We make automation components and sell them through dealers to builders of small pick-and-place robots.
They are asking for a miniature two-jaw parallel gripper, driven by air, for small parts.

1. Each jaw travels 2 mm and closes with 17 N at 6 bar. Both move together about the centre, at 150 mm/s. Supply is filtered air at 2 to 8 bar.
2. At 6 bar it carries a 0.17 kg workpiece by friction. Fingers reach up to 25 mm above the jaws' top face, weigh 12 g each, and may also be used at 8 bar.
3. The jaws return to the same closed position within 0.03 mm.
4. Grippers stand side by side at 18 mm pitch. Each is at most 33 mm long and 37 mm high at any point of its stroke, and at most 50 g without fingers and switches.
5. Dealers' fingers fix with one M4 screw and two 1.5 mm pins, set diagonally 6 mm across and 4 mm up, around the screw.
6. The robot's adapter plate takes two M2 screws on the diagonal of an 8.5 x 11.5 mm rectangle, with 3 mm centring sleeves. Some customers mount from the side, with two M2 screws 8 mm apart.
7. Air comes either through M3 hose fittings or, without hoses, through the adapter plate. The robot holds the valve. The gripper may let go if air fails.
8. Customers add two 4 mm inductive switches, which must tell open from closed.
9. It works indoors, to IP30.
10. We expect to sell 2,000 a year. This is a premium product: accuracy and life come before cost, but nobody pays for idle features.
11. We are a precision milling and grinding shop. Any mould must be small and open straight, without slides. One fitter assembles the gripper with hand tools.

---

**What the fingers ask of a body this small**

The workpiece weighs 0.17 x 9.81 = 1.7 N. Two jaws at 17 N and a friction of 0.1 hold 3.4 N, twice that.

The harder case is the long finger. Grip rises to about 24 N at 8 bar. Counted from the flat deck at the foot of the jaw's finger tab, a 25 mm finger ends 30 mm above the middle of the jaw's guide. That is 24 x 30 = 720 N mm trying to tip each jaw. The guide, not the cylinder, decides whether the gripper works.

**Layout: cylinder below, jaws above**

A vertical piston sits under the jaws and drives both. X is the jaws' travel, Y runs across them and Z is up.

| Choice | Taken | Alternative | Why it loses |
|---|---|---|---|
| Piston | Oval, 11 x 10 mm, 94 mm² | Round, 11 mm, 95 mm² | With the same 3 mm side walls the body is 17 mm wide, leaving 1 mm between neighbours instead of 2 |
| Drive | One piston and a double wedge | Two opposed pistons | Each needs 17/0.6 = 28 mm² before seal drag, and the pair needs two sets of seals and a further link to keep the jaws together |
| Guide | Crossed rollers | Plain slides | At 6 bar, 17 x 30 = 510 N mm over about 12 mm of bearing gives two reactions of 42 N. At a friction of 0.1 they take 8.5 N, half the grip |
| Tracks | Ground into a steel housing | Rails set into aluminium | Even at the full 18 mm width a wall is only 3.3 mm thick, too little for a rail and its screws |

The oval costs a milled bore and a piston that must be clocked. I accept that for the gap.

**From air to grip**

- Closing at 6 bar: 94 x 0.6 = 56 N, less an assumed 10 N of seal drag, leaves 46 N.
- A 45° wedge moves each jaw as far as the piston moves. At a friction of 0.1 it passes 0.9/1.1 = 82 %, or 18.8 N a jaw. Friction in the wedge's own guide takes about 1 N, leaving 17.9 N.
- Opening loses the 4 mm rod's area: 81 x 0.6 - 10 = 39 N. The full piston face therefore closes the jaws.

The two lugs push opposite ways, 4.1 mm apart. At 8 bar they twist the wedge by 24 x 4.1 = 98 N mm. Two ground flats on its head carry this in a 4.4 mm way through the guide housing's floor. With 0.01 mm of play the wedge turns about 0.1°, so the lugs still lie flat in their slots; they would cock only at 0.5°.

Stops are metal to metal: the piston's boss on the bore floor, and its top on the cover's boss. About 40 g moves, fingers included, and at 0.15 m/s it holds 0.5 mJ. That needs no damper.

**Thirty-two rollers in three cages**

Each outer wall has two rows of six rollers, 1.5 mm in diameter and 1.4 mm long, alternately crossed. Between the jaws there are six rollers above the wedge and one on each side of it below. The centre rows are crossed the other way from the side rows, so that the lower pair bears the closing grip.

I estimate 69 N on the worst roller with 25 mm fingers at 8 bar, against a static limit of about 90 N. This is still to be tested. The rollers' grade sets the preload, so there is no gib to adjust.

**Sealing a 12 mm cylinder**

The bore is blind, so there is no lower cover to seal. An M3 port needs depth, so the wall at that end is 5 mm. Above the run of the piston's seal the bore is wider, by 0.3 mm at the upper air passage, and the piston's O-ring passes that hole untouched at assembly.

At 150 mm/s the piston draws 14 cm³/s. Through a 0.8 mm passage (0.50 mm²) that is 28 m/s, a modest speed for air.

At 8 bar the housings are pushed apart by 75 N, or 38 N a screw. On an M2 screw's 2.07 mm² that adds 18 MPa.

**Pieces and how they are made**

At 2,000 a year, machining from bar and laser-cutting from sheet suit every piece we make but the cages. Their slanted nests would be slow to cut, and can be shaped to leave a straight-opening mould.

| Piece | Material | Process | What the process asks |
|---|---|---|---|
| Cylinder housing | Aluminium 7075-T6 | Milled, hard anodised, bore polished | Bore milled last, so no drill leaves a burr in it |
| Guide housing | 16MnCr5 | Milled, case-hardened, ground | Slits and drilled corners where the wheel runs out |
| Jaws (2) | 16MnCr5 | Milled, hardened below the tab, ground | A chamber at the slot's closed end |
| Wedge hook | 16MnCr5 | Turned, milled, hardened, ground | A neck below the lugs |
| Piston | Aluminium 6061-T6 | Milled | Oval, groove and socket in one set-up |
| Cover | Phosphor bronze | Turned, milled, reamed | Posts and bearing in one set-up |
| Cages (3) | PA6 | Moulded | Nests without undercuts |
| End plates (2) | Stainless 304 | Laser cut | Flat |
| Switch flags (2) | Stainless 430 | Laser cut, bent | One bend |
| Port plugs (2) | Brass C360 | Turned from hexagon bar, nickel-plated | Thread relief |
| Sensor holder | Aluminium 6061-T6 | Milled, anodised | Open seats |

Rollers, nitrile O-rings, the bonded seal, sealing washers, screws, dowels and the label are bought.

**Air and switches**

Two M3 ports are in one end and two feeds in the base. Plugs shut the ports when the plate supplies air. Set screws, supplied loose, shut the feeds when hoses do. There are no cables of our own.

At the other end a holder clamps two upright switches. Each jaw carries a steel flag whose tip crosses its switch's axis at mid-stroke. Closing draws one flag back and pushes the other out, so one switch reads open and the other closed. The port end has no switch, so M2 x 3 screws hold the flat end plates there directly. A switch cam under each head would serve nothing.

**Assembly and service**

1. Pack the centre cage and wedge between the jaws, and lower them into the guide housing.
2. Push both side cages in together through the countersunk track mouths. They lift the jaws 0.2 mm off the floor.
3. Fit end plates and flags, which keep the side cages in.
4. Slide the sealed cover up the rod, then fix the piston with one M2 screw.
5. Slide the cylinder over them and fit its two screws from below.
6. Add plugs, holder, label and feed seals.

Removing the two housing screws frees the cylinder and exposes the piston's and the cover's O-rings, without disturbing the rollers. The rod's O-ring, and the wedge for greasing, are reached once the piston and cover are off.

**Check against the brief**

| Need | Verdict |
|---|---|
| 2 mm a jaw, together | Met: 2 mm between hard stops |
| 17 N a jaw at 6 bar | 17.9 N by sum; to be tested |
| 2 to 8 bar | At 2 bar, 9 N remains to close and 6 N to open; starting pressure to be tested |
| 150 mm/s | To be tested |
| 0.17 kg | By sum, twice the weight is held at 17 N and a friction of 0.1; to be tested with the grip |
| 25 mm fingers at 8 bar | Centred grip: rollers within their limit by estimate, to be tested. Missed if one jaw alone takes the grip |
| Return within 0.03 mm | To be tested |
| 18 mm pitch | Met: 16 mm wide |
| 33 x 37 mm | Met as drawn: 28.2 mm long at any point of the stroke, 33.3 mm high. Length to be checked again with the longer jaws |
| 50 g | About 42 g as drawn, estimated; to be weighed with the longer jaws |
| Fingers, plate, side mounting, air | Met as drawn: M4 with 1.5 mm pin holes 6 mm across and 4 mm up; two M2 on 8.5 x 11.5 mm with 3 mm sleeve seats; two side holes for M2 screws, 8 mm apart; M3 ports and base feeds |
| Open and closed signals | Layout provides both; switching points to be tested. A switch longer than about 16 mm reaches below the base, so the adapter plate must leave room for it; robot builders have yet to be asked whether theirs can |
| IP30 | Running gaps beside the jaws are 0.8 mm; to be tested |
| Simple moulds, hand assembly | Moulds met: the cages are at most 14 x 8 x 0.6 mm and open straight. Hand assembly not shown: one fitter must try pushing in the preloaded side rows |
| Life | Not shown: roller fatigue to be worked out, wedge and seals to be life-tested |
| Cost | Not costed |

Weak spots:

- **Grease.** If friction rises to 0.15, grip falls to about 16 N, below the target. At 0.12 it is already 23 x 0.88/1.12 - 1.2 = 16.9 N, so the wedge must be regreased before friction gets that far; a life test has to set the interval, and each regreasing costs the user a stop.
- **Off-centre grips.** If one jaw takes the whole grip at 8 bar with 25 mm fingers, a roller may see about 112 N and dent its track slightly. Fingers of 18 mm bring that to about 89 N. For 25 mm fingers the jaws and their tracks must be made longer before release, with more rollers in a row, and the new roller load, length and weight worked out. The model doesn't have these changes yet.
- **Thin steel.** Behind the track slits, 0.7 mm remains at the flank pockets. Between a jaw's wedge slot and its outer track, 0.8 mm remains. For both, the stress at 8 bar and the depth of hardening must be worked out before release; if a wall fails, its pockets must be made shallower, or its slot shallower and the wedge's lugs shorter.
- **No wipers.** The guide suits clean indoor work, not grinding dust.

design.py (build123d, millimetres) builds the pieces and their assembly, and ends with product, the parts list, where each made piece names the folder of its shop programs. Its other words: bodies: what moves as one, the first standing still; joins: how the copies of a body hold; joints: a tree, each at 0 in the pose drawn; stops: copies that meet at the end of a range; loops: pins that close a linkage; couples: gears, screws, belts and cables; cables: drawn only; order: each copy with the way it comes from, and how far; show: about six seconds of the product at work; stands: false if it is held, hung or bolted down; mounted: what a wall, door or bench holds; along: threaded on before the wire is fixed; part_of: the larger machine; yearly: how many are made in a year; spec: the ratings, loads, sizes and flows of such a product; drives: what moves each axis; tools: tool points with their payload; tolerances: datums, sizes and fits that matter, by piece. Part 1 of 2:

FILE: design.py
"""Miniature pneumatic parallel gripper, size 20: oval piston, wedge hook, two jaws on crossed rollers."""

import math

from build123d import *


# Body. X is the jaws' travel, Z the piston's; all is drawn at mid-stroke.
LENGTH, WIDTH = 20, 16
CORNER = 0.35  # chamfer of the four upright edges
BREAK = 0.2  # broken edges and the mouths of holes
LEAD_IN = 0.3
STROKE = 2  # of the piston and of each jaw
BAR_NOMINAL, BAR_MOST = 6, 8  # supply pressure
GRIP, SEAL_DRAG = 17, 10  # N: closing force of each jaw at nominal pressure, and friction of the piston's and the rod's O-rings
FINGER_L = 25  # longest finger, from the jaw's top face

# Standard parts
M2, M2_PITCH, M2_CLEAR = 2, 0.4, 2.2
M2_HEAD_D, M2_HEAD_H, M2_KEY, M2_KEY_DEPTH = 3.8, 2, 1.5, 1.1  # ISO 4762
M2_SEAT_D = 4.1
M3, M3_PITCH = 3, 0.5
M4, M4_PITCH = 4, 0.7
HOLDER_SCREW_L, FLAG_SCREW_L, PISTON_SCREW_L, HOUSING_SCREW_L = 5, 3, 6, 12
SEAL_RING_D, SEAL_RING_T = 5, 0.8  # bonded seal: its steel ring takes the screw's preload and its nitrile lip seals
DOWEL_D, DOWEL_L = 2, 4  # m6, a push fit in H7; each is trapped between two blind holes
DOWEL_DRILL_D, REAMER_ROOM = 1.9, 0.6  # the drill before a dowel's reamer, and how much deeper such a drill goes
DOWEL_FIT_D, DOWEL_SLIP_D, DOWEL_SLIP_DEPTH = 2.02, 2.05, 2.3  # where its other end slides in: reamed in the guide housing, drilled in the holder
CORD, ROD_GLAND, COVER_GLAND, GLAND_W = 1, 0.85, 0.8, 1.25  # O-rings on the rod and round the cover, squeezed by 15 and 20 %
PISTON_CORD, PISTON_GLAND, PISTON_GLAND_W = 1.5, 1.25, 1.8  # squeezed by 14 % once it is stretched on
ROLLER_D, ROLLER_L, ROLLER_CHAMFER = 1.5, 1.4, 0.1

# Cylinder housing
CYLINDER_H = 12
BORE_L, BORE_W, BORE_FLOOR = 11, 10, 3.4  # polished to Ra 0.4 after anodising
BORE_BLUNT, BORE_CORNER = -5, 3.5  # the oval is blunt toward the ports, which need a 5 mm wall; its centroid is 0.3 off the rod
BORE_ARC_X = BORE_BLUNT + BORE_L - BORE_W / 2  # centre of its round end
STEP, STEP_X, STEP_Z = 0.2, -0.1, 8.45  # over the piston's run the bore is wider, by 0.3 at the upper passage, which the piston's O-ring passes untouched
SUMP_D, SUMP_FLOOR = 5.4, 1  # room for the head of the piston's screw
PORT_UPPER, PORT_LOWER = (-1.1, 9.4), (-4.6, 3.6)  # y, z: the upper one opens the jaws, the lower one closes them
PORT_THREAD, PORT_DEPTH = 3.5, 4.25  # for the stud of an ISO 16030 M3 fitting
PASSAGE_D = 0.8
PASSAGES = [(PORT_UPPER[0], 8.9), (-3.9, 3.85)]  # y, z: off their ports' axes, so that no seal runs over them
FEED_SEAT_D, FEED_SEAT_H = 3.8, 0.8  # hose-free feed through the base; the seats are 0.2 tight on O-rings 2 x 1
FEED_THREAD, FEED_DEPTH = 2.4, 3  # blind M2: when hoses go to the ports, an ISO 4026 M2x2 set screw with thread sealant shuts it, and stops at the thread's end under the base
FEED_OPEN, FEED_CLOSE = (-6.5, PORT_UPPER[0]), (5.2, PORT_UPPER[0])  # x, y
SCREW_X, SCREW_Y = 7.4, 5.4
HOUSING_SCREWS = [(-SCREW_X, SCREW_Y), (SCREW_X, -SCREW_Y)]
HOUSING_DOWELS = [(SCREW_X, SCREW_Y), (-SCREW_X, -SCREW_Y)]
HOUSING_SCREW_SEAT = 2.3
MOUNT_X, MOUNT_Y, MOUNT_THREAD, MOUNT_DEPTH = 4.25, 5.75, 5, 6  # M2 base mounting
MOUNTS = [(MOUNT_X, MOUNT_Y), (-MOUNT_X, -MOUNT_Y)]
SLEEVE_D, SLEEVE_DRILL_D, SLEEVE_SEAT = 3, 2.9, 1.2  # H7, reamed and left bare, for the adapter's 3 h6 centring sleeves
BLIND_THREAD, BLIND_DEPTH = 2.9, 3.5  # M2 holes in the 4 mm walls

# Piston and cover
PISTON_PLAY = 0.15  # a side: the rod carries the piston, which is off centre by 0.1 at worst and never touches the bore
PISTON_DISC, PISTON_BOSS_H, PISTON_BOSS_D = 3, 0.2, 7  # the boss is the lower travel stop
PISTON_VENT_W = 2.5  # a groove across the boss lets the air in behind it
PISTON_H = PISTON_DISC + PISTON_BOSS_H
SOCKET_DEPTH, SOCKET_R, SOCKET_PLAY = 1.8, 0.8, 0.01  # pilots the rod's end, and clocks the oval on its two flats
PISTON_SEAT_D, PISTON_WEB = 5.2, 0.8
PISTON_SCREW_SEAT = PISTON_H - SOCKET_DEPTH - PISTON_WEB
PISTON_Z = BORE_FLOOR + STROKE / 2
COVER_Z = BORE_FLOOR + PISTON_H + STROKE
COVER_H = CYLINDER_H - COVER_Z
COVER_PLAY = 0.1  # a side, in the cylinder: the guide housing locates the cover
COVER_BOSS_H, COVER_BOSS_D = 0.4, 6  # the upper travel stop
COVER_FLANGE_H, COVER_FLANGE = 0.7, 0.7  # its thickness, and how far it stands beyond the bore
COVER_SEAT_H = COVER_FLANGE_H + 0.05  # the housings close on each other, and the air holds the cover up
COVER_HOLE, COVER_LIP = 4.2, 0.5  # over the rod's O-ring; under it the bronze is reamed H7 and is the rod's bearing
ROD_SEAL_Z = COVER_H - COVER_LIP - GLAND_W / 2
COVER_LAND = 0.6  # under the outer O-ring
COVER_SEAL_Z = COVER_BOSS_H + COVER_LAND + GLAND_W / 2
POST_H, POST_PLAY = 4, 0.01  # two posts stand in the ends of the wedge's way; they pilot and clock the cover
SEAL_LEAD, SEAL_LEAD_ANGLE = 0.25, 30  # at the mouth of the bore

# Guide housing; heights from its underside
GUIDE_H, GUIDE_FLOOR, CHANNEL_W = 12.9, 4.2, 11.4
WALL_BEVEL_OUT, WALL_BEVEL_IN = 0.9, 0.8
FLOOR_BEVEL, FLOOR_BEVEL_Y, FLOOR_BEVEL_R = 0.5, 3.6, 1.9  # at each end of the floor; beyond y it runs out with this radius
TRACK_Y, TRACK_LOW, TRACK_PITCH = 5.3, 6.15, 4  # centres of the roller rows
TRACK_HALF = ROLLER_D / math.sqrt(2)  # from a row's centre to the root of its 90 degree groove; the rollers' grade sets a preload of microns, drawn as none
TRACK_MOUTH = 2.3  # countersink that leads the rollers into the tracks, at the holder's end of the walls and both ends of the jaws
RELIEF_W, RELIEF_Y = 0.4, 6.5  # slit in the root of each wall track
POCKETS, POCKET_PITCH, POCKET_W, POCKET_DEPTH, POCKET_Z = 4, 5, 3, 0.8, 5.6
POCKET_CORNER, POCKET_FILLET = 1, 0.5
SIDE_HOLE_PITCH, SIDE_HOLE_Z, SIDE_HOLE_SINK = 8, 2.4, 2.9  # side mounting with M2 screws
WAY_L, WAY_W = 4.4, 10.4  # through the floor, hardened and ground: its long sides take the wedge's twist and side load
WAY_RELIEF_D, WAY_RELIEF_X, WAY_RELIEF_Y = 1.6, 1.6, 4.7  # drilled corners, where the wheel runs out
WAY_LEAD_W, WAY_LEAD_R = 8.4, 0.6  # lead-in of its upper mouth
LABEL_L, LABEL_W, LABEL_T, LABEL_Z = 9, 2.9, 0.1, 1.85
LABEL_MARGIN, LABEL_RECESS = 0.1, 0.15

# Wedge hook
ROD_D, ROD_PLAY = 4, 0.015
ROD_RELIEF_D, ROD_RELIEF_W = 3.6, 0.5
ROD_AF, ROD_FLATS = 3.2, 1.3  # two flats in the piston's socket; they run out in ramps, which spare the rod's O-ring
ROD_NECK, ROD_THREAD, ROD_DEPTH = 1.6, 5, 5.7  # a plain bore before the thread lets the screw stretch over 3.2 mm
SKIRT_D, SKIRT_H, SKIRT_PLAY = 8, 1.8, 0.02  # its round ends run between the cover's posts
WAY_PLAY = 0.01  # the head's flats are ground to match the way: the wedge twists by 0.1 degrees, and a lug would cock only at 0.5
FIT_BAND = 0.004  # plus or minus: each side of the way and each flat of the head is ground within this
HEAD_L, HEAD_W, BLADE_T = WAY_L - WAY_PLAY, 6.2, 2
NECK_H, LUG_H = 1.8, 2.4  # the neck is room for the grinding wheel
HEAD_H = SKIRT_H + NECK_H + LUG_H
WEDGE_ANGLE, SLOT_W, LUG_PLAY = 45, 2.6, 0.01  # the lugs are ground to match the slots
LUG_Z = 5.1  # where a lug's middle line crosses the axis, above the head's underside
WEDGE_Z = PISTON_Z + PISTON_H - SOCKET_DEPTH
HEAD_CLEAR = 0.2  # over the cover when the jaws are open
HEAD_Z = CYLINDER_H + HEAD_CLEAR + STROKE / 2
ROD_L = HEAD_Z - WEDGE_Z

# Jaw, drawn as the front one; y from the gripper's middle, heights from its underside
JAW_CLEAR = 0.2  # over the channel's floor, from which the tracks' lead-ins lift the jaws as the rollers go in
JAW_Z = CYLINDER_H + GUIDE_FLOOR + JAW_CLEAR
JAW_TAIL, JAW_NOSE, JAW_H = -9, 8.9, 8.7
CAGE_GAP = 0.8  # between faces that a cage runs between
JAW_IN, JAW_OUT = CAGE_GAP / 2, TRACK_Y - CAGE_GAP / 2
FLANGE_IN, FLANGE_OUT, FLANGE_T = 0.1, 5.75, 0.5
LIP_H = 0.85  # over each end plate
JAW_TRACKS = [CYLINDER_H + TRACK_LOW + k * TRACK_PITCH - JAW_Z for k in (0, 1)]
JAW_RELIEF, JAW_RELIEF_ANGLE = 0.15, 60  # a narrower vee beyond the root of each jaw track, for the grinding wheel
TAB_T, TAB_W, TAB_TOP, TAB_CHAMFER, TAB_TOP_CHAMFER, TAB_FILLET = 3.4, 9, 16.9, 0.5, 0.4, 0.5
TAB_GAP, TAB_RISE = 0.3, 7  # its overhang clears the other jaw, and rises by this angle
OVERHANG_Z = JAW_H + TAB_GAP + (TAB_W / 2 + FLANGE_IN) * math.tan(math.radians(TAB_RISE))
TAB_X = JAW_NOSE - TAB_T / 2
FINGER_Z, FINGER_SINK = 12.9, 4.7  # M4 finger screw
PIN_D, PIN_Y, PIN_RISE, PIN_SINK = 1.5, 3, 2, 1.8  # reamed H7, for the finger's ISO 2338 pins
FINGER_PINS = [(-PIN_Y, FINGER_Z + PIN_RISE), (PIN_Y, FINGER_Z - PIN_RISE)]
PLATE_Y, PLATE_Z = 3.3, sum(JAW_TRACKS) / 2  # screws of the end plates and flags
PLATE_THREAD, PLATE_DEPTH = 3.2, 3.9
RECESS_L, RECESS_H, RECESS_R = 7.6, 4.6, 0.8  # room for the wedge's blade
BLADE_CLEAR, LUG_CLEAR = 0.1, 0.2  # beside the blade, and beyond each lug's chamfered tip
RECESS_Y, SLOT_Y = BLADE_T / 2 + BLADE_CLEAR, HEAD_W / 2 + LUG_CLEAR
SLOT_Z = HEAD_Z + LUG_Z - JAW_Z  # where the slot's middle line crosses x = 0
RUNOUT_H = 2  # a chamber at the slot's closed end, into which both flanks are ground, so that the lug meets no step
SLOT_FOOT_X = 0.25  # the lower flank ends here in a 0.3 mm land

# Cages, end plates and switch flags
ROLLERS, ROLLER_PITCH, ROLLER_TILT = 6, 2.25, 45  # in a row
ROLLER_XS = [(k - (ROLLERS - 1) / 2) * ROLLER_PITCH for k in range(ROLLERS)]
NEST_PLAY, NEST_LIP_W = 0.1, 0.5  # each roller is clipped into a slanted nest, with a lip over each of its ends
CAGE_L, CAGE_T, CAGE_R = 14, 0.6, 0.4
CAGE_BELOW, SIDE_CAGE_ABOVE, CENTRE_CAGE_ABOVE = 1.8, 2.15, 1.9  # beyond the lower and the upper row
NOTCH_L, NOTCH_H = 5.4, 2.2  # the centre cage straddles the wedge
CAGE_Z = CYLINDER_H + TRACK_LOW
PLATE_IN, PLATE_OUT, PLATE_T, PLATE_R = 0.3, 5.4, 0.5, 0.6
PLATE_BELOW, PLATE_ABOVE = 3.5, 4  # from its screw; the jaw's lip keeps it from turning
FLAG_W, FLAG_L, FLAG_BEND = 2 * (PLATE_OUT - PLATE_Y), 3.6, 0.5  # end plates with a foot, whose tip crosses the switch's axis at mid-stroke

# Port plugs
PLUG_AF, PLUG_HEAD_H, PLUG_CROWN = 5, 2.5, 30
PLUG_SHANK = 3.2
PLUG_SLOT_W, PLUG_SLOT_H = 1, 0.9
PLUG_NECK_D, PLUG_NECK_L = 2.3, 0.8  # thread relief
PLUG_TURNS = (48, 34)  # of the slots from level
WASHER_D, WASHER_T = 5.3, 0.5

# Sensor holder; x from the cylinder's end face
HOLDER_T, HOLDER_H, HOLDER_CHAMFER = 5.2, 7.2, 0.45
HOLDER_Z = CYLINDER_H - HOLDER_H
SENSOR_D, SENSOR_X, SENSOR_Y = 4, 1.9, 4.6  # open seats, 0.1 shallower than the 4 mm switches that they clamp; these stand 0.3 under the flags
HOLDER_SCREW_Z, HOLDER_SCREW_SEAT, HOLDER_DOWEL_Z = 4.4, 2.5, 1.6

ON_FLOOR = (Align.CENTER, Align.CENTER, Align.MIN)


def core(d, pitch):
    """Tap drill of a metric thread."""
    return d - pitch


def facing(origin, way):
    """A work plane at origin whose normal is way."""
    return Plane(origin, z_dir=way)


def bore(d, depth, mouth=0.0):
    """Cutter for a flat-bottomed hole that runs down from the origin; mouth is the diameter of its 90 degree countersink."""
    with BuildPart(mode=Mode.PRIVATE) as cutter:
        with Locations((0, 0, -depth)):
            Cylinder(d / 2, depth, align=ON_FLOOR)
        if mouth:
            with Locations((0, 0, (d - mouth) / 2)):
                Cone(d / 2, mouth / 2, (mouth - d) / 2, align=ON_FLOOR)
    return cutter.part


def tapped(d, pitch, thread, depth):
    """Cutter for a blind tapped hole with a chamfered mouth."""
    return bore(d, thread, d + BREAK) + bore(core(d, pitch), depth)


def reamed(d, depth, drill_d, lead=LEAD_IN):
    """Cutter for a blind reamed seat with a lead-in."""
    return bore(d, depth, d + 2 * lead) + bore(drill_d, depth + REAMER_ROOM)


def dowel_seat():
    return reamed(DOWEL_D, DOWEL_L / 2, DOWEL_DRILL_D)


def dowel_socket():
    return bore(DOWEL_SLIP_D, DOWEL_SLIP_DEPTH, DOWEL_D + 2 * LEAD_IN)


def oval(grow=0.0):
    """The bore's outline, larger by grow all round."""
    blunt, half = BORE_BLUNT - grow, BORE_W / 2 + grow
    with BuildSketch(mode=Mode.PRIVATE) as outline:
        with BuildLine():
            FilletPolyline((BORE_ARC_X, half), (blunt, half), (blunt, -half), (BORE_ARC_X, -half), radius=BORE_CORNER + grow)
            CenterArc((BORE_ARC_X, 0), half, -90, 180)
        make_face()
    return outline.sketch


def upper_oval(grow=0.0):
    """The outline of the bore's wider part, where the cover sits."""
    return Pos(STEP_X, 0) * oval(STEP + grow)


def chamfered_rectangle(length, width, corner):
    with BuildSketch(mode=Mode.PRIVATE) as outline:
        Rectangle(length, width)
        chamfer(outline.vertices(), corner)
    return outline.sketch


def make_cylinder_housing():
    with BuildPart() as housing:
        extrude(chamfered_rectangle(LENGTH, WIDTH, CORNER), CYLINDER_H)
        chamfer(housing.edges().group_by(Axis.Z)[0] + housing.edges().group_by(Axis.Z)[-1], BREAK)

        # blind oval bore in two steps, each with a lead-in for its O-ring, and a seat for the cover's flange
        shoulder, ramp = CYLINDER_H - COVER_SEAT_H, 2 * SEAL_LEAD / math.tan(math.radians(SEAL_LEAD_ANGLE))
        extrude(Plane.XY.offset(BORE_FLOOR) * oval(), CYLINDER_H, mode=Mode.SUBTRACT)
        extrude(Plane.XY.offset(STEP_Z) * upper_oval(), CYLINDER_H, mode=Mode.SUBTRACT)
        extrude(Plane.XY.offset(STEP_Z) * upper_oval(), -ramp, taper=SEAL_LEAD_ANGLE, mode=Mode.SUBTRACT)
        extrude(Plane.XY.offset(shoulder) * upper_oval(COVER_FLANGE), COVER_SEAT_H, mode=Mode.SUBTRACT)
        extrude(Plane.XY.offset(shoulder) * upper_oval(SEAL_LEAD), -ramp, taper=SEAL_LEAD_ANGLE, mode=Mode.SUBTRACT)
        with Locations((0, 0, BORE_FLOOR)):
            add(bore(SUMP_D, BORE_FLOOR - SUMP_FLOOR), mode=Mode.SUBTRACT)

        # joint with the guide housing
        with Locations(*[(x, y, CYLINDER_H) for x, y in HOUSING_DOWELS]):
            add(dowel_seat(), mode=Mode.SUBTRACT)
        with Locations(*[facing((x, y, 0), (0, 0, -1)) for x, y in HOUSING_SCREWS]):
            add(bore(M2_SEAT_D, HOUSING_SCREW_SEAT) + bore(M2_CLEAR, CYLINDER_H), mode=Mode.SUBTRACT)

        # base: mounting threads with sleeve seats, and the hose-free feed
        with Locations(*[facing((x, y, 0), (0, 0, -1)) for x, y in MOUNTS]):
            add(reamed(SLEEVE_D, SLEEVE_SEAT, SLEEVE_DRILL_D, BREAK) + tapped(M2, M2_PITCH, MOUNT_THREAD, MOUNT_DEPTH), mode=Mode.SUBTRACT)
        with Locations(*[facing((x, y, 0), (0, 0, -1)) for x, y in (FEED_OPEN, FEED_CLOSE)]):
            add(bore(FEED_SEAT_D, FEED_SEAT_H) + tapped(M2, M2_PITCH, FEED_THREAD, FEED_DEPTH), mode=Mode.SUBTRACT)
        for place, top in ((FEED_OPEN, PORT_UPPER[1]), (FEED_CLOSE, BORE_FLOOR)):
            with Locations(facing((*place, 0), (0, 0, -1))):
                add(bore(PASSAGE_D, top), mode=Mode.SUBTRACT)

        # M3 ports and their passages into the two chambers
        with Locations(*[facing((-LENGTH / 2, y, z), (-1, 0, 0)) for y, z in (PORT_UPPER, PORT_LOWER)]):
            add(tapped(M3, M3_PITCH, PORT_THREAD, PORT_DEPTH), mode=Mode.SUBTRACT)
        with Locations(*[facing((-LENGTH / 2, y, z), (-1, 0, 0)) for y, z in PASSAGES]):
            add(bore(PASSAGE_D, LENGTH / 2), mode=Mode.SUBTRACT)

        # screw and dowel of the sensor holder
        with Locations(facing((LENGTH / 2, 0, HOLDER_Z + HOLDER_SCREW_Z), (1, 0, 0))):
            add(tapped(M2, M2_PITCH, BLIND_THREAD, BLIND_DEPTH), mode=Mode.SUBTRACT)
        with Locations(facing((LENGTH / 2, 0, HOLDER_Z + HOLDER_DOWEL_Z), (1, 0, 0))):
            add(dowel_seat(), mode=Mode.SUBTRACT)
    return housing.part


def flank_pocket():
    """Cutter for a lightening pocket that runs out at the top of a wall; y is up the wall."""
    with BuildPart(mode=Mode.PRIVATE) as cutter:
        with BuildSketch():
            RectangleRounded(POCKET_W, GUIDE_H, POCKET_CORNER, align=(Align.CENTER, Align.MIN))
        extrude(amount=-POCKET_DEPTH)
        fillet(cutter.edges().group_by(Axis.Z)[0], POCKET_FILLET)
    return cutter.part


def track_mouth():
    """Cutter for the countersink at the end of a roller track."""
    with BuildPart(mode=Mode.PRIVATE) as cutter:
        Cone(0, TRACK_MOUTH / 2, TRACK_MOUTH / 2, align=(Align.CENTER, Align.CENTER, Align.MAX))
    return cutter.part


def make_guide_housing():
    wall = CHANNEL_W / 2
    with BuildPart() as guide:
        # U-section with two roller tracks in each wall
        with BuildSketch(Plane.YZ):
            Polygon((0, 0), (WIDTH / 2, 0), (WIDTH / 2, GUIDE_H - WALL_BEVEL_OUT), (WIDTH / 2 - WALL_BEVEL_OUT, GUIDE_H),
                    (wall + WALL_BEVEL_IN, GUIDE_H), (wall, GUIDE_H - WALL_BEVEL_IN), (wall, GUIDE_FLOOR), (0, GUIDE_FLOOR), align=None)
            with Locations((TRACK_Y, TRACK_LOW), (TRACK_Y, TRACK_LOW + TRACK_PITCH)):
                RegularPolygon(TRACK_HALF, 4, mode=Mode.SUBTRACT)
                Rectangle(2 * (RELIEF_Y - TRACK_Y), RELIEF_W, mode=Mode.SUBTRACT)
            mirror(about=Plane.YZ)
        extrude(amount=LENGTH / 2, both=True)
        extrude(chamfered_rectangle(LENGTH, WIDTH, CORNER), GUIDE_H, mode=Mode.INTERSECT)
        chamfer(guide.edges().group_by(Axis.Z)[0], BREAK)
        with Locations(*[facing((LENGTH / 2, y, TRACK_LOW + z), (1, 0, 0)) for y in (-TRACK_Y, TRACK_Y) for z in (0, TRACK_PITCH)]):
            add(track_mouth(), mode=Mode.SUBTRACT)

        # bevelled ends of the walls and of the floor
        with BuildSketch(Plane.XZ):
            with Locations((-LENGTH / 2, GUIDE_H), (LENGTH / 2, GUIDE_H)):
                RegularPolygon(LEAD_IN, 4)
        extrude(amount=WIDTH / 2, both=True, mode=Mode.SUBTRACT)
        with BuildSketch(Plane.XY.offset(GUIDE_FLOOR)):
            with GridLocations(LENGTH + 2 * (FLOOR_BEVEL_R - FLOOR_BEVEL), 0, 2, 1):
                SlotCenterToCenter(2 * FLOOR_BEVEL_Y, 2 * FLOOR_BEVEL_R, rotation=90)
        extrude(amount=-2 * FLOOR_BEVEL, taper=45, mode=Mode.SUBTRACT)

        # both flanks: pockets and side mounting holes
        for side in (-1, 1):
            flank = Plane((0, side * WIDTH / 2, 0), x_dir=(-side, 0, 0), z_dir=(0, side, 0))
            with Locations(flank):
                with Locations((0, POCKET_Z)), GridLocations(POCKET_PITCH, 0, POCKETS, 1):
                    add(flank_pocket(), mode=Mode.SUBTRACT)
                with Locations((0, SIDE_HOLE_Z)), GridLocations(SIDE_HOLE_PITCH, 0, 2, 1):
                    add(bore(M2_CLEAR, WIDTH / 2, SIDE_HOLE_SINK), mode=Mode.SUBTRACT)

        # way for the wedge's head and the cover's posts, with a lead-in at each mouth
        with BuildSketch():
            Rectangle(WAY_L, WAY_W)
            with GridLocations(2 * WAY_RELIEF_X, 2 * WAY_RELIEF_Y, 2, 2):
                Circle(WAY_RELIEF_D / 2)
        extrude(amount=GUIDE_FLOOR, mode=Mode.SUBTRACT)
        for z, width, way in ((0, WAY_W + 2 * LEAD_IN, 1), (GUIDE_FLOOR, WAY_LEAD_W, -1)):
            with BuildSketch(Plane.XY.offset(z)):
                RectangleRounded(WAY_L + 2 * LEAD_IN, width, WAY_LEAD_R)
            extrude(amount=way * (LEAD_IN + BREAK), taper=45, mode=Mode.SUBTRACT)

        # joint with the cylinder housing
        with Locations(*[facing((x, y, 0), (0, 0, -1)) for x, y in HOUSING_SCREWS]):
            add(tapped(M2, M2_PITCH, BLIND_THREAD, BLIND_DEPTH), mode=Mode.SUBTRACT)
        with Locations(*[facing((x, y, 0), (0, 0, -1)) for x, y in HOUSING_DOWELS]):
            add(reamed(DOWEL_FIT_D, DOWEL_SLIP_DEPTH, DOWEL_DRILL_D), mode=Mode.SUBTRACT)

        # recess for the type label
        with BuildSketch(Plane.YZ.offset(-LENGTH / 2)):
            with Locations((0, LABEL_Z)):
                SlotOverall(LABEL_L + 2 * LABEL_MARGIN, LABEL_W + 2 * LABEL_MARGIN)
        extrude(amount=LABEL_RECESS, mode=Mode.SUBTRACT)
    return guide.part


def make_jaw():
    bar_x, bar_l = (JAW_NOSE + JAW_TAIL) / 2, JAW_NOSE - JAW_TAIL
    relief = TRACK_HALF + JAW_RELIEF
    relief_half = relief * math.tan(math.radians(JAW_RELIEF_ANGLE / 2))
    with BuildPart() as jaw:
        # tab, with a fillet at its foot, on a slab from which the bar is cut
        with Locations((bar_x, 0, 0)):
            Box(2 * bar_l, WIDTH, JAW_H, align=ON_FLOOR)
        extrude(Plane((TAB_X, 0, JAW_H)) * chamfered_rectangle(TAB_T, TAB_W, TAB_CHAMFER), TAB_TOP - JAW_H)
        chamfer(jaw.edges().group_by(Axis.Z)[-1], TAB_TOP_CHAMFER)
        deck = jaw.faces().filter_by(Plane.XY).sort_by(Axis.Z)[1]
        fillet(deck.inner_wires()[0].edges(), TAB_FILLET)

        # end view: bar with its four roller tracks, flange, and the tab's overhang
        with BuildSketch(Plane.YZ.offset(JAW_TAIL)) as section:
            Polygon((-JAW_OUT, 0), (-JAW_IN, 0), (-JAW_IN, JAW_H - LIP_H), (-FLANGE_IN, JAW_H - LIP_H), (-FLANGE_IN, JAW_H + TAB_GAP),
                    (TAB_W / 2, OVERHANG_Z), (TAB_W / 2, TAB_TOP), (-FLANGE_OUT, TAB_TOP), (-FLANGE_OUT, JAW_H - FLANGE_T), (-JAW_OUT, JAW_H - FLANGE_T), align=None)
            chamfer(section.vertices().sort_by_distance((TAB_W / 2, OVERHANG_Z))[0], TAB_TOP_CHAMFER)
            with Locations((-FLANGE_OUT, JAW_H)):
                RegularPolygon(BREAK, 4, mode=Mode.SUBTRACT)
            with Locations(*[(y, z) for y in (-TRACK_Y, 0) for z in JAW_TRACKS]):
                RegularPolygon(TRACK_HALF, 4, mode=Mode.SUBTRACT)
                Polygon((-relief, 0), (0, -relief_half), (relief, 0), (0, relief_half), mode=Mode.SUBTRACT)
        extrude(amount=bar_l, mode=Mode.INTERSECT)

        # each end: a step for the end plate, its screw's thread, and the lead-ins of the outer tracks
        for x, way in ((JAW_TAIL, -1), (JAW_NOSE, 1)):
            with Locations((x, 0, 0)):
                Box(2 * PLATE_T, WIDTH, JAW_H - LIP_H, align=ON_FLOOR, mode=Mode.SUBTRACT)
            with Locations(facing((x - way * PLATE_T, -PLATE_Y, PLATE_Z), (way, 0, 0))):
                add(tapped(M2, M2_PITCH, PLATE_THREAD, PLATE_DEPTH), mode=Mode.SUBTRACT)
            with Locations(*[facing((x - way * PLATE_T, -TRACK_Y, z), (way, 0, 0)) for z in JAW_TRACKS]):
                add(track_mouth(), mode=Mode.SUBTRACT)

        # finger mounting, countersunk from both faces of the tab
        for way in (-1, 1):
            with Locations(facing((TAB_X + way * TAB_T / 2, 0, FINGER_Z), (way, 0, 0))):
                add(bore(M4, TAB_T, FINGER_SINK), mode=Mode.SUBTRACT)
            with Locations(*[facing((TAB_X + way * TAB_T / 2, y, z), (way, 0, 0)) for y, z in FINGER_PINS]):
                add(bore(PIN_D, TAB_T, PIN_SINK), mode=Mode.SUBTRACT)

        # inner face: room for the wedge's blade, and the sloping slot for its lug
        with BuildSketch(Plane.XZ):
            RectangleRounded(RECESS_L, 2 * RECESS_H, RECESS_R)
        extrude(amount=RECESS_Y, mode=Mode.SUBTRACT)
        with BuildSketch(Plane.XZ):
            with Locations((0, SLOT_Z)):
                Rectangle(2 * RECESS_L, SLOT_W, rotation=WEDGE_ANGLE)
            Rectangle(2 * RECESS_L, 2 * (RECESS_H - RECESS_R), mode=Mode.INTERSECT)
            with Locations((0, RECESS_H)):
                RectangleRounded(RECESS_L / 2, RUNOUT_H, RECESS_R, align=(Align.MIN, Align.MAX))
            with Locations((SLOT_FOOT_X, 0)):
                Rectangle(SLOT_W / 2, SLOT_W, align=(Align.MAX, Align.CENTER))
        extrude(amount=SLOT_Y, mode=Mode.SUBTRACT)
    return jaw.part


def make_wedge_hook():
    rod, skirt, flat, lug = (ROD_D - ROD_PLAY) / 2, (SKIRT_D - SKIRT_PLAY) / 2, ROD_AF / 2, (SLOT_W - LUG_PLAY) / 2
    with BuildPart() as hook:
        # rod and skirt, each with a lead-in, and a grinding relief between them
        with BuildSketch(Plane.XZ):
            Polygon((0, 0), (rod - LEAD_IN, 0), (rod, LEAD_IN), (rod, ROD_L - ROD_RELIEF_W), (ROD_RELIEF_D / 2, ROD_L - ROD_RELIEF_W), (ROD_RELIEF_D / 2, ROD_L),
                    (skirt - LEAD_IN, ROD_L), (skirt, ROD_L + LEAD_IN), (skirt, ROD_L + SKIRT_H), (0, ROD_L + SKIRT_H), align=None)
        revolve(axis=Axis.Z)
        with Locations(facing((0, 0, 0), (0, 0, -1))):
            add(bore(M2_CLEAR, ROD_NECK) + tapped(M2, M2_PITCH, ROD_THREAD, ROD_DEPTH), mode=Mode.SUBTRACT)

        # flats for the piston, and guide flats for the way
        with BuildSketch(Plane.XZ):
            Polygon((flat - BREAK, 0), (SKIRT_D, 0), (SKIRT_D, ROD_L + SKIRT_H), (HEAD_L / 2, ROD_L + SKIRT_H), (HEAD_L / 2, SOCKET_DEPTH),
                    (ROD_D / 2, SOCKET_DEPTH), (flat, ROD_FLATS), (flat, BREAK), align=None)
            mirror(about=Plane.YZ)
        extrude(amount=SKIRT_D, both=True, mode=Mode.SUBTRACT)

        # a blade with one lug on each side, at opposite slopes
        with Locations((0, 0, ROD_L)):
            Box(HEAD_L, BLADE_T, HEAD_H, align=ON_FLOOR)
        for side in (-1, 1):
            with BuildSketch(Plane((0, 0, ROD_L), x_dir=(-side, 0, 0), z_dir=(0, side, 0))):
                with Locations((0, HEAD_H)):
                    Rectangle(HEAD_L, LUG_H, align=(Align.CENTER, Align.MAX))
                with Locations((0, LUG_Z)):
                    Rectangle(2 * HEAD_L, 2 * lug, rotation=WEDGE_ANGLE, mode=Mode.INTERSECT)
            extrude(amount=HEAD_W / 2)
            tip = hook.faces().filter_by(Plane.XZ).sort_by(Axis.Y, reverse=side > 0)[0]
            chamfer(tip.edges().filter_by(Axis.X, reverse=True).filter_by(Axis.Z, reverse=True), LEAD_IN)
    return hook.part


def make_piston():
    with BuildPart() as piston:
        extrude(Plane.XY.offset(PISTON_BOSS_H) * oval(-PISTON_PLAY), PISTON_DISC)
        chamfer(piston.edges().filter_by(Axis.Z, reverse=True), BREAK)
        extrude(Plane.XY.offset(PISTON_H - PISTON_DISC / 2) * (oval() - oval(-PISTON_GLAND)), PISTON_GLAND_W / 2, both=True, mode=Mode.SUBTRACT)
        with BuildSketch():
            Circle(PISTON_BOSS_D / 2)
            Rectangle(PISTON_BOSS_D + PISTON_VENT_W, PISTON_VENT_W, mode=Mode.SUBTRACT)
        extrude(amount=PISTON_BOSS_H)

        # socket for the rod's end: round at its mouth, with two flats below
        with BuildSketch(Plane.XY.offset(PISTON_H)):
            RectangleRounded(ROD_AF + 2 * SOCKET_PLAY, ROD_D + SOCKET_PLAY, SOCKET_R)
        extrude(amount=-SOCKET_DEPTH, mode=Mode.SUBTRACT)
        with Locations((0, 0, PISTON_H)):
            add(bore(ROD_D + SOCKET_PLAY, SOCKET_DEPTH - ROD_FLATS, ROD_D + 2 * LEAD_IN), mode=Mode.SUBTRACT)
        with Locations(facing((0, 0, 0), (0, 0, -1))):
            add(bore(PISTON_SEAT_D, PISTON_SCREW_SEAT) + bore(M2_CLEAR, PISTON_H), mode=Mode.SUBTRACT)
    return piston.part


def make_cover():
    with BuildPart() as cover:
        # spigot with its O-ring's groove, flange and stop boss
        extrude(Plane.XY.offset(COVER_BOSS_H) * upper_oval(-COVER_PLAY), COVER_H - COVER_BOSS_H)
        chamfer(cover.edges().group_by(Axis.Z)[0], LEAD_IN)
        extrude(Plane.XY.offset(COVER_SEAL_Z) * (upper_oval() - upper_oval(-COVER_GLAND)), GLAND_W / 2, both=True, mode=Mode.SUBTRACT)
        extrude(Plane.XY.offset(COVER_H) * upper_oval(COVER_FLANGE - COVER_PLAY), -COVER_FLANGE_H)
        Cylinder(COVER_BOSS_D / 2, COVER_BOSS_H, align=ON_FLOOR)

        # two posts, cut from a ring
        with BuildSketch(Plane.XY.offset(COVER_H)):
            Circle((WAY_W - POST_PLAY) / 2)
            Rectangle(WAY_L - POST_PLAY, 2 * WAY_W, mode=Mode.INTERSECT)
        extrude(amount=POST_H)
        chamfer(cover.edges().group_by(Axis.Z)[-1], LEAD_IN)
        with Locations((0, 0, COVER_H + POST_H)):
            add(bore(SKIRT_D, POST_H), mode=Mode.SUBTRACT)

        # the rod's bearing and its O-ring's groove
        with Locations(facing((0, 0, 0), (0, 0, -1))):
            add(bore(ROD_D, COVER_H, ROD_D + BREAK), mode=Mode.SUBTRACT)
        with Locations((0, 0, COVER_H)):
            add(bore(COVER_HOLE, COVER_LIP, ROD_D + 2 * LEAD_IN), mode=Mode.SUBTRACT)
        with Locations((0, 0, ROD_SEAL_Z)):
            Cylinder(ROD_D / 2 + ROD_GLAND, GLAND_W, mode=Mode.SUBTRACT)
    return cover.part


def nest(k, row, tilt=ROLLER_TILT):
    """A roller's place in its cage: x, height above the lower row, and its tilt, which is across its neighbours'."""
    return ROLLER_XS[k], row * TRACK_PITCH, tilt if (k + row) % 2 else -tilt


SIDE_NESTS = [nest(k, row) for row in (0, 1) for k in range(ROLLERS)]
# Between the jaws the lower row has one roller on each side of the wedge; these rows are crossed the other way, so that those two bear the closing grip
CENTRE_NESTS = [nest(k, 1, -ROLLER_TILT) for k in range(ROLLERS)] + [nest(k, 0, -ROLLER_TILT) for k in (0, ROLLERS - 1)]


def nest_places(nests):
    return [Location((x, z, 0), (tilt - 90, 0, 0)) for x, z, tilt in nests]


def roller_nest():
    """Cutter for a nest: a hole along the roller's axis wraps its sides, and a slot across it leaves the lips, so that the mould needs no slides."""
    through = 2 * ROLLER_D
    with BuildPart(mode=Mode.PRIVATE) as cutter:
        Cylinder((ROLLER_D + NEST_PLAY) / 2, through)
        Box(NEST_LIP_W, through, through, mode=Mode.SUBTRACT)
        Box(NEST_LIP_W, through, ROLLER_L + NEST_PLAY)
    return cutter.part


def make_side_cage():
    with BuildPart() as cage:
        with BuildSketch():
            with Locations((0, -CAGE_BELOW)):
                RectangleRounded(CAGE_L, CAGE_BELOW + TRACK_PITCH + SIDE_CAGE_ABOVE, CAGE_R, align=(Align.CENTER, Align.MIN))
        extrude(amount=CAGE_T / 2, both=True)
        with Locations(*nest_places(SIDE_NESTS)):
            add(roller_nest(), mode=Mode.SUBTRACT)
    return cage.part


def make_centre_cage():
    with BuildPart() as cage:
        with BuildSketch() as blank:
            with Locations((0, -CAGE_BELOW)):
                Rectangle(CAGE_L, CAGE_BELOW + TRACK_PITCH + CENTRE_CAGE_ABOVE, align=(Align.CENTER, Align.MIN))
            Rectangle(NOTCH_L, 2 * NOTCH_H, mode=Mode.SUBTRACT)
            fillet(blank.vertices(), CAGE_R)
        extrude(amount=CAGE_T / 2, both=True)
        with Locations(*nest_places(CENTRE_NESTS)):
            add(roller_nest(), mode=Mode.SUBTRACT)
    return cage.part


def make_end_plate():
    with BuildPart() as plate:
        with BuildSketch():
            with Locations((PLATE_Y - PLATE_OUT, -PLATE_BELOW)):
                RectangleRounded(PLATE_OUT - PLATE_IN, PLATE_BELOW + PLATE_ABOVE, PLATE_R, align=(Align.MIN, Align.MIN))
            Circle(M2_CLEAR / 2, mode=Mode.SUBTRACT)
        extrude(amount=PLATE_T)
    return plate.part


def make_switch_flag():
    foot = PLATE_T - PLATE_BELOW
    with BuildPart() as flag:
        with BuildSketch(Plane.YZ) as section:
            Polygon((-PLATE_BELOW, 0), (PLATE_ABOVE, 0), (PLATE_ABOVE, PLATE_T), (foot, PLATE_T), (foot, FLAG_L), (-PLATE_BELOW, FLAG_L), align=None)
            fillet(section.vertices().sort_by_distance((foot, PLATE_T))[0], FLAG_BEND)
            fillet(section.vertices().sort_by_distance((-PLATE_BELOW, 0))[0], FLAG_BEND + PLATE_T)
        extrude(amount=FLAG_W / 2, both=True)
        fillet(flag.edges().filter_by(Axis.Z).group_by(Axis.Y)[-1] + flag.edges().filter_by(Axis.Y).group_by(Axis.Z)[-1], PLATE_R)
        Hole(M2_CLEAR / 2)
    return flag.part


def make_port_plug():
    corner = PLUG_AF / math.sqrt(3)
    crown = (corner - PLUG_AF / 2) * math.tan(math.radians(PLUG_CROWN))
    tip = (M3 - PLUG_NECK_D) / 2
    with BuildPart() as plug:
        with BuildSketch(Plane.XZ):
            Polygon((0, -PLUG_SHANK), (PLUG_NECK_D / 2, -PLUG_SHANK), (M3 / 2, tip - PLUG_SHANK), (M3 / 2, -PLUG_NECK_L), (PLUG_NECK_D / 2, -PLUG_NECK_L),
                    (PLUG_NECK_D / 2, 0), (PLUG_AF / 2, 0), (corner, crown), (corner, PLUG_HEAD_H - crown), (PLUG_AF / 2, PLUG_HEAD_H), (0, PLUG_HEAD_H), align=None)
        revolve(axis=Axis.Z)
        with BuildSketch():
            RegularPolygon(PLUG_AF / 2, 6, major_radius=False)
        extrude(amount=PLUG_HEAD_H + PLUG_SHANK, both=True, mode=Mode.INTERSECT)
        with Locations((0, 0, PLUG_HEAD_H - PLUG_SLOT_H)):
            Box(PLUG_SLOT_W, 2 * PLUG_AF, PLUG_SLOT_H, align=ON_FLOOR, mode=Mode.SUBTRACT)
    return plug.part


def make_sensor_holder():
    with BuildPart() as holder:
        Box(HOLDER_T, WIDTH, HOLDER_H, align=(Align.MIN, Align.CENTER, Align.MIN))
        chamfer(holder.edges().filter_by(Axis.X), HOLDER_CHAMFER)
        chamfer(holder.edges().group_by(Axis.X)[-1], BREAK)
        with BuildSketch():
            with Locations((0, -SENSOR_Y), (0, SENSOR_Y)):
                SlotCenterToCenter(2 * SENSOR_X, SENSOR_D)
        extrude(amount=HOLDER_H, mode=Mode.SUBTRACT)
        with Locations(facing((HOLDER_T, 0, HOLDER_SCREW_Z), (1, 0, 0))):
            add(bore(M2_SEAT_D, HOLDER_SCREW_SEAT) + bore(M2_CLEAR, HOLDER_T), mode=Mode.SUBTRACT)
        with Locations(facing((0, 0, HOLDER_DOWEL_Z), (-1, 0, 0))):
            add(dowel_socket(), mode=Mode.SUBTRACT)
    return holder.part


def make_screw(length):
    """ISO 4762, M2."""
    with BuildPart() as screw:
        Cylinder(M2_HEAD_D / 2, M2_HEAD_H, align=ON_FLOOR)
        fillet(screw.edges().group_by(Axis.Z)[-1], BREAK)
        with Locations((0, 0, -length)):
            Cylinder(M2 / 2, length, align=ON_FLOOR)
        chamfer(screw.edges().group_by(Axis.Z)[0], 0.6 * M2_PITCH)
        with BuildSketch(Plane.XY.offset(M2_HEAD_H)):
            RegularPolygon(M2_KEY / 2, 6, major_radius=False)
        extrude(amount=-M2_KEY_DEPTH, mode=Mode.SUBTRACT)
        with Locations((0, 0, M2_HEAD_H)):
            add(bore(M2_KEY - BREAK, M2_KEY_DEPTH, M2_KEY + 2 * BREAK), mode=Mode.SUBTRACT)
    return screw.part


def make_dowel():
    with BuildPart() as dowel:
        Cylinder(DOWEL_D / 2, DOWEL_L, align=ON_FLOOR)
        chamfer(dowel.edges().filter_by(GeomType.CIRCLE), BREAK)
    return dowel.part


def make_roller():
    with BuildPart() as roller:
        Cylinder(ROLLER_D / 2, ROLLER_L)
        chamfer(roller.edges().filter_by(GeomType.CIRCLE), ROLLER_CHAMFER)
    return roller.part


def make_oval_seal(middle, cord):
    """A round O-ring as it lies in the oval groove of the piston or the cover."""
    with BuildPart() as seal:
        path = middle.wire()
        with BuildSketch(Plane(path @ 0, z_dir=path % 0)):
            Circle(cord / 2)
        sweep(path=path)
    return seal.part


def make_o_ring(inside):
    with BuildPart() as seal:
        Torus((inside + CORD) / 2, CORD / 2)
    return seal.part


def make_washer(inside, outside, thickness):
    with BuildPart() as washer:
        Cylinder(outside / 2, thickness, align=ON_FLOOR)
        Hole(inside / 2)
    return washer.part


def make_type_label():
    with BuildPart() as label:
        with BuildSketch():
            SlotOverall(LABEL_L, LABEL_W)
        extrude(amount=LABEL_T)
    return label.part


def cage_place(y):
    return Location((0, y, CAGE_Z), (90, 0, 0))


def roller_places(y, nests):
    return [cage_place(y) * place for place in nest_places(nests)]

FRONT, REAR = Location((0, 0, JAW_Z)), Location((0, 0, JAW_Z), (0, 0, 180))
PLATE_PLACES = [jaw * Location(Plane.YZ.offset(x)) * Pos(-PLATE_Y, PLATE_Z) for jaw, x in ((FRONT, JAW_TAIL), (REAR, JAW_NOSE - PLATE_T))]
PLATE_SCREW_PLACES = [jaw * Location(facing((x, -PLATE_Y, PLATE_Z), (way, 0, 0))) for jaw, x, way in ((FRONT, JAW_TAIL, -1), (REAR, JAW_NOSE, 1))]
# Over the sensor holder each jaw ends in a flag; jaw and flag pass above the switch's face
FLAG_PLACES = [Location(Plane.YZ.offset(x - PLATE_T)) * Pos(y, JAW_Z + PLATE_Z) for x, y in ((JAW_NOSE, -PLATE_Y), (-JAW_TAIL, PLATE_Y))]
PORT_PLACES = [Location(Plane((-LENGTH / 2, y, z), x_dir=(0, -math.sin(math.radians(turn)), math.cos(math.radians(turn))), z_dir=(-1, 0, 0)))
               for (y, z), turn in zip((PORT_UPPER, PORT_LOWER), PLUG_TURNS)]
UPSIDE_DOWN, ALONG_X = (180, 0, 0), (0, 90, 0)

if __name__ == "__main__":
    jaw, side_cage, roller, plate = make_jaw(), make_side_cage(), make_roller(), make_end_plate()
    short_screw, long_screw, dowel = make_screw(HOLDER_SCREW_L), make_screw(HOUSING_SCREW_L), make_dowel()
    flag, flag_screw = make_switch_flag(), make_screw(FLAG_SCREW_L)
    feed_seal, plug, washer = make_o_ring(M2), make_port_plug(), make_washer(M3, WASHER_D, WASHER_T)
    assembly = Compound(children=[
        Location() * make_cylinder_housing(),  # Cylinder housing-1
        Location((0, 0, CYLINDER_H)) * make_guide_housing(),  # Guide housing-1
        FRONT * jaw,  # Jaw-1
        REAR * jaw,  # Jaw-2
        Location((0, 0, WEDGE_Z)) * make_wedge_hook(),  # Wedge hook-1
        Location((0, 0, PISTON_Z)) * make_piston(),  # Piston-1
        Location((0, 0, COVER_Z)) * make_cover(),  # Cover-1
        Location((0, 0, PISTON_Z + PISTON_H - PISTON_DISC / 2)) * make_oval_seal(oval(-PISTON_GLAND / 2), PISTON_CORD),  # Piston seal-1
        Location((0, 0, COVER_Z + COVER_SEAL_Z)) * make_oval_seal(upper_oval(-COVER_GLAND / 2), CORD),  # Cover seal-1
        Location((0, 0, COVER_Z + ROD_SEAL_Z)) * make_o_ring(ROD_D),  # Rod seal-1
        *[Location((x, y, CORD / 2)) * feed_seal for x, y in (FEED_OPEN, FEED_CLOSE)],  # Feed seal
        Location((0, 0, PISTON_Z + PISTON_SCREW_SEAT), UPSIDE_DOWN) * make_washer(M2, SEAL_RING_D, SEAL_RING_T),  # Piston washer-1
        Location((0, 0, PISTON_Z + PISTON_SCREW_SEAT - SEAL_RING_T), UPSIDE_DOWN) * make_screw(PISTON_SCREW_L),  # Piston screw-1
        *[cage_place(y) * side_cage for y in (-TRACK_Y, TRACK_Y)],  # Side cage
        cage_place(0) * make_centre_cage(),  # Centre cage-1
        *[place * roller for y in (-TRACK_Y, TRACK_Y) for place in roller_places(y, SIDE_NESTS)],  # Roller
        *[place * roller for place in roller_places(0, CENTRE_NESTS)],  # Roller
        *[place * plate for place in PLATE_PLACES],  # End plate
        *[place * flag_screw for place in PLATE_SCREW_PLACES],  # Plate screw
        *[place * flag for place in FLAG_PLACES],  # Switch flag
        *[place * Pos(0, 0, PLATE_T) * flag_screw for place in FLAG_PLACES],  # Flag screw
        *[Location((x, y, HOUSING_SCREW_SEAT), UPSIDE_DOWN) * long_screw for x, y in HOUSING_SCREWS],  # Housing screw
        *[Location((x, y, CYLINDER_H - DOWEL_L / 2)) * dowel for x, y in HOUSING_DOWELS],  # Dowel
        Location((LENGTH / 2 - DOWEL_L / 2, 0, HOLDER_Z + HOLDER_DOWEL_Z), ALONG_X) * dowel,  # Dowel-3
        *[place * washer for place in PORT_PLACES],  # Sealing washer
        *[place * Pos(0, 0, WASHER_T) * plug for place in PORT_PLACES],  # Port plug
        Location((LENGTH / 2, 0, HOLDER_Z)) * make_sensor_holder(),  # Sensor holder-1
        Location((LENGTH / 2 + HOLDER_T - HOLDER_SCREW_SEAT, 0, HOLDER_Z + HOLDER_SCREW_Z), ALONG_X) * short_screw,  # Holder screw-1
        Location(Plane((LABEL_RECESS - LENGTH / 2, 0, CYLINDER_H + LABEL_Z), x_dir=(0, 1, 0), z_dir=(-1, 0, 0))) * make_type_label(),  # Type label-1
    ])


def copies(name, first, last):
    return [f"{name}-{k}" for k in range(first, last + 1)]


ROW = len(SIDE_NESTS)
FRONT_ROLLERS, REAR_ROLLERS = copies("Roller", 1, ROW), copies("Roller", ROW + 1, 2 * ROW)
CENTRE_ROLLERS = copies("Roller", 2 * ROW + 1, 2 * ROW + len(CENTRE_NESTS))
PISTON_FORCE, PISTON_PEAK = (round(oval().area * bar / 10) - SEAL_DRAG for bar in (BAR_NOMINAL, BAR_MOST))  # N at the rod, closing
GRIP_MOST, FINGERTIP_Z = round(GRIP * PISTON_PEAK / PISTON_FORCE), JAW_Z + JAW_H + FINGER_L
CHAMBER_X = (PISTON_BOSS_D + BORE_W) / 4
LUG_AT = (BLADE_T + HEAD_W) / 4, HEAD_Z + LUG_Z
SLOPE = math.cos(math.radians(WEDGE_ANGLE)), math.sin(math.radians(WEDGE_ANGLE))
HALF, CREEP = STROKE / 2, (NOTCH_L - HEAD_L) / 2
FRONT_FIRST, REAR_FIRST = (Plane(roller_places(y, SIDE_NESTS)[0]) for y in (-TRACK_Y, TRACK_Y))
ROLLER_TURN = math.degrees(2 / ROLLER_D)  # degrees a millimetre of its cage
ROLLING = {"friction": True, "planet": True}
UP, DOWN, LEFT, RIGHT, FORE, AFT = [0, 0, 1], [0, 0, -1], [-1, 0, 0], [1, 0, 0], [0, -1, 0], [0, 1, 0]

product = {
    "name": "Miniature pneumatic parallel gripper, size 20",
    "yearly": 2000,
    "pieces": {
        "Cylinder housing": {"folder": "cylinder_housing", "material": "aluminium 7075-T6", "finish": "#979380 anodised aluminium"},
        "Guide housing": {"folder": "guide_housing", "material": "case-hardening steel 16MnCr5", "finish": "blackened steel"},
        "Jaw": {"folder": "jaw", "material": "case-hardening steel 16MnCr5", "finish": "blackened steel"},
        "Wedge hook": {"folder": "wedge_hook", "material": "case-hardening steel 16MnCr5", "finish": "steel"},
        "Piston": {"folder": "piston", "material": "aluminium 6061-T6", "finish": "aluminium"},
        "Cover": {"folder": "cover", "material": "phosphor bronze", "finish": "bronze"},
        "Side cage": {"folder": "side_cage", "material": "PA6", "finish": "#1c2462 plastic"},
        "Centre cage": {"folder": "centre_cage", "material": "PA6", "finish": "#1c2462 plastic"},
        "End plate": {"folder": "end_plate", "material": "stainless steel 304", "finish": "#77746e steel"},
        "Switch flag": {"folder": "switch_flag", "material": "stainless steel 430", "finish": "#77746e steel"},  # ferritic, so that the switches have their full range
        "Port plug": {"folder": "port_plug", "material": "brass C360", "finish": "nickel",
                      "threads": [{"male": True, "d": M3, "pitch": M3_PITCH, "from": [0, 0, -PLUG_NECK_L], "to": [0, 0, -PLUG_SHANK]}]},
        "Sensor holder": {"folder": "sensor_holder", "material": "aluminium 6061-T6", "finish": "#34353b anodised"},
        "Roller": {"bought": "cylindrical roller 1.5 x 1.4, graded, 60 HRC", "material": "bearing steel 100Cr6", "finish": "steel"},
        "Piston seal": {"bought": "O-ring 8 x 1.5, NBR 70", "material": "rubber NBR", "finish": "black rubber"},
        "Cover seal": {"bought": "O-ring 9.5 x 1, NBR 70", "material": "rubber NBR", "finish": "black rubber"},
        "Rod seal": {"bought": "ORING 4x1", "material": "rubber NBR", "finish": "black rubber"},
        # The feed seals are drawn flush with the base, as the host's adapter plate squeezes them by 20 %; free, they stand 0.2 proud
        "Feed seal": {"bought": "ORING 2x1", "material": "rubber NBR", "finish": "black rubber"},
        "Piston washer": {"bought": "bonded seal M2, 2 x 5 x 0.8, steel ring with a nitrile lip", "material": "steel DC01", "finish": "zinc steel"},
        "Sealing washer": {"bought": "polyamide sealing washer for M3 ports, 3 x 5.3 x 0.5", "material": "PA6", "finish": "#2c2c30 plastic"},
        "Type label": {"bought": "self-adhesive type label 9 x 2.9, polyester film", "material": "PET", "finish": "#27569f plastic"},
        "Piston screw": {"bought": f"ISO4762 M2x{PISTON_SCREW_L}"},
        "Plate screw": {"bought": f"ISO4762 M2x{FLAG_SCREW_L}", "finish": "stainless steel"},
        "Flag screw": {"bought": f"ISO4762 M2x{FLAG_SCREW_L}", "finish": "stainless steel"},
        "Holder screw": {"bought": f"ISO4762 M2x{HOLDER_SCREW_L}", "finish": "stainless steel"},
        "Housing screw": {"bought": f"ISO4762 M2x{HOUSING_SCREW_L}", "finish": "stainless steel"},
        "Dowel": {"bought": f"ISO2338 {DOWEL_D}x{DOWEL_L}"},
    },
    "tolerances": {
        "Guide housing": {"features": [{"at": [side * WAY_L / 2, 0, GUIDE_FLOOR / 2], "place": FIT_BAND} for side in (-1, 1)]},
        "Wedge hook": {"features": [{"at": [side * HEAD_L / 2, 0, ROD_L + SKIRT_H / 2], "place": FIT_BAND} for side in (-1, 1)]},
    },
    "bodies": {
        "housing": ["Cylinder housing-1", "Guide housing-1"],
        "piston": ["Piston-1", "Piston seal-1", "Piston washer-1", "Piston screw-1", "Wedge hook-1"],
        "front jaw": ["Jaw-1", "End plate-1", "Plate screw-1", "Switch flag-1", "Flag screw-1"],
        "rear jaw": ["Jaw-2", "End plate-2", "Plate screw-2", "Switch flag-2", "Flag screw-2"],
        "front cage": ["Side cage-1", *FRONT_ROLLERS[1:]],
        "rear cage": ["Side cage-2", *REAR_ROLLERS[1:]],
        "centre cage": ["Centre cage-1", *CENTRE_ROLLERS],
        "front roller": FRONT_ROLLERS[:1],
        "rear roller": REAR_ROLLERS[:1],
    },
    "joins": [*[[seal, "Cylinder housing-1", "press"] for seal in copies("Feed seal", 1, 2)], ["Type label-1", "Guide housing-1", "glue"]],
    "joints": [
        {"name": "piston", "type": "slide", "on": "housing", "moves": "piston", "at": [0, 0, WEDGE_Z], "axis": UP, "range": [-HALF, HALF]},
        {"name": "front jaw", "type": "slide", "on": "housing", "moves": "front jaw", "at": [0, -PLATE_Y, JAW_Z + PLATE_Z], "axis": LEFT, "range": [-HALF, HALF]},
        {"name": "rear jaw", "type": "slide", "on": "housing", "moves": "rear jaw", "at": [0, PLATE_Y, JAW_Z + PLATE_Z], "axis": RIGHT, "range": [-HALF, HALF]},
        {"name": "front cage", "type": "slide", "on": "housing", "moves": "front cage", "at": [0, -TRACK_Y, CAGE_Z], "axis": LEFT, "range": [-HALF / 2, HALF / 2]},
        {"name": "rear cage", "type": "slide", "on": "housing", "moves": "rear cage", "at": [0, TRACK_Y, CAGE_Z], "axis": RIGHT, "range": [-HALF / 2, HALF / 2]},
        # The jaws roll past the centre cage in opposite directions, so it stays where it is; the wedge's blade limits its creep.
        {"name": "centre cage", "type": "slide", "on": "housing", "moves": "centre cage", "at": [0, 0, CAGE_Z], "axis": RIGHT, "range": [-CREEP, CREEP]},
        {"name": "front roller", "type": "hinge", "on": "front cage", "moves": "front roller", "at": list(FRONT_FIRST.origin), "axis": list(FRONT_FIRST.z_dir)},
        {"name": "rear roller", "type": "hinge", "on": "rear cage", "moves": "rear roller", "at": list(REAR_FIRST.origin), "axis": list(REAR_FIRST.z_dir)},
    ],
    "stops": [
        {"joint": "piston", "at": -HALF, "between": ["Piston-1", "Cylinder housing-1"]},
        {"joint": "piston", "at": HALF, "between": ["Piston-1", "Cover-1"]},
        *[{"joint": "centre cage", "at": end, "between": ["Centre cage-1", "Wedge hook-1"]} for end in (-CREEP, CREEP)],
    ],
    # Each lug is a flat key in its slot, not a round pin
    "loops": [
        {"between": ["front jaw", "piston"], "type": "slot", "at": [0, -LUG_AT[0], LUG_AT[1]], "axis": AFT, "along": [SLOPE[0], 0, SLOPE[1]]},
        {"between": ["rear jaw", "piston"], "type": "slot", "at": [0, LUG_AT[0], LUG_AT[1]], "axis": AFT, "along": [-SLOPE[0], 0, SLOPE[1]]},
    ],
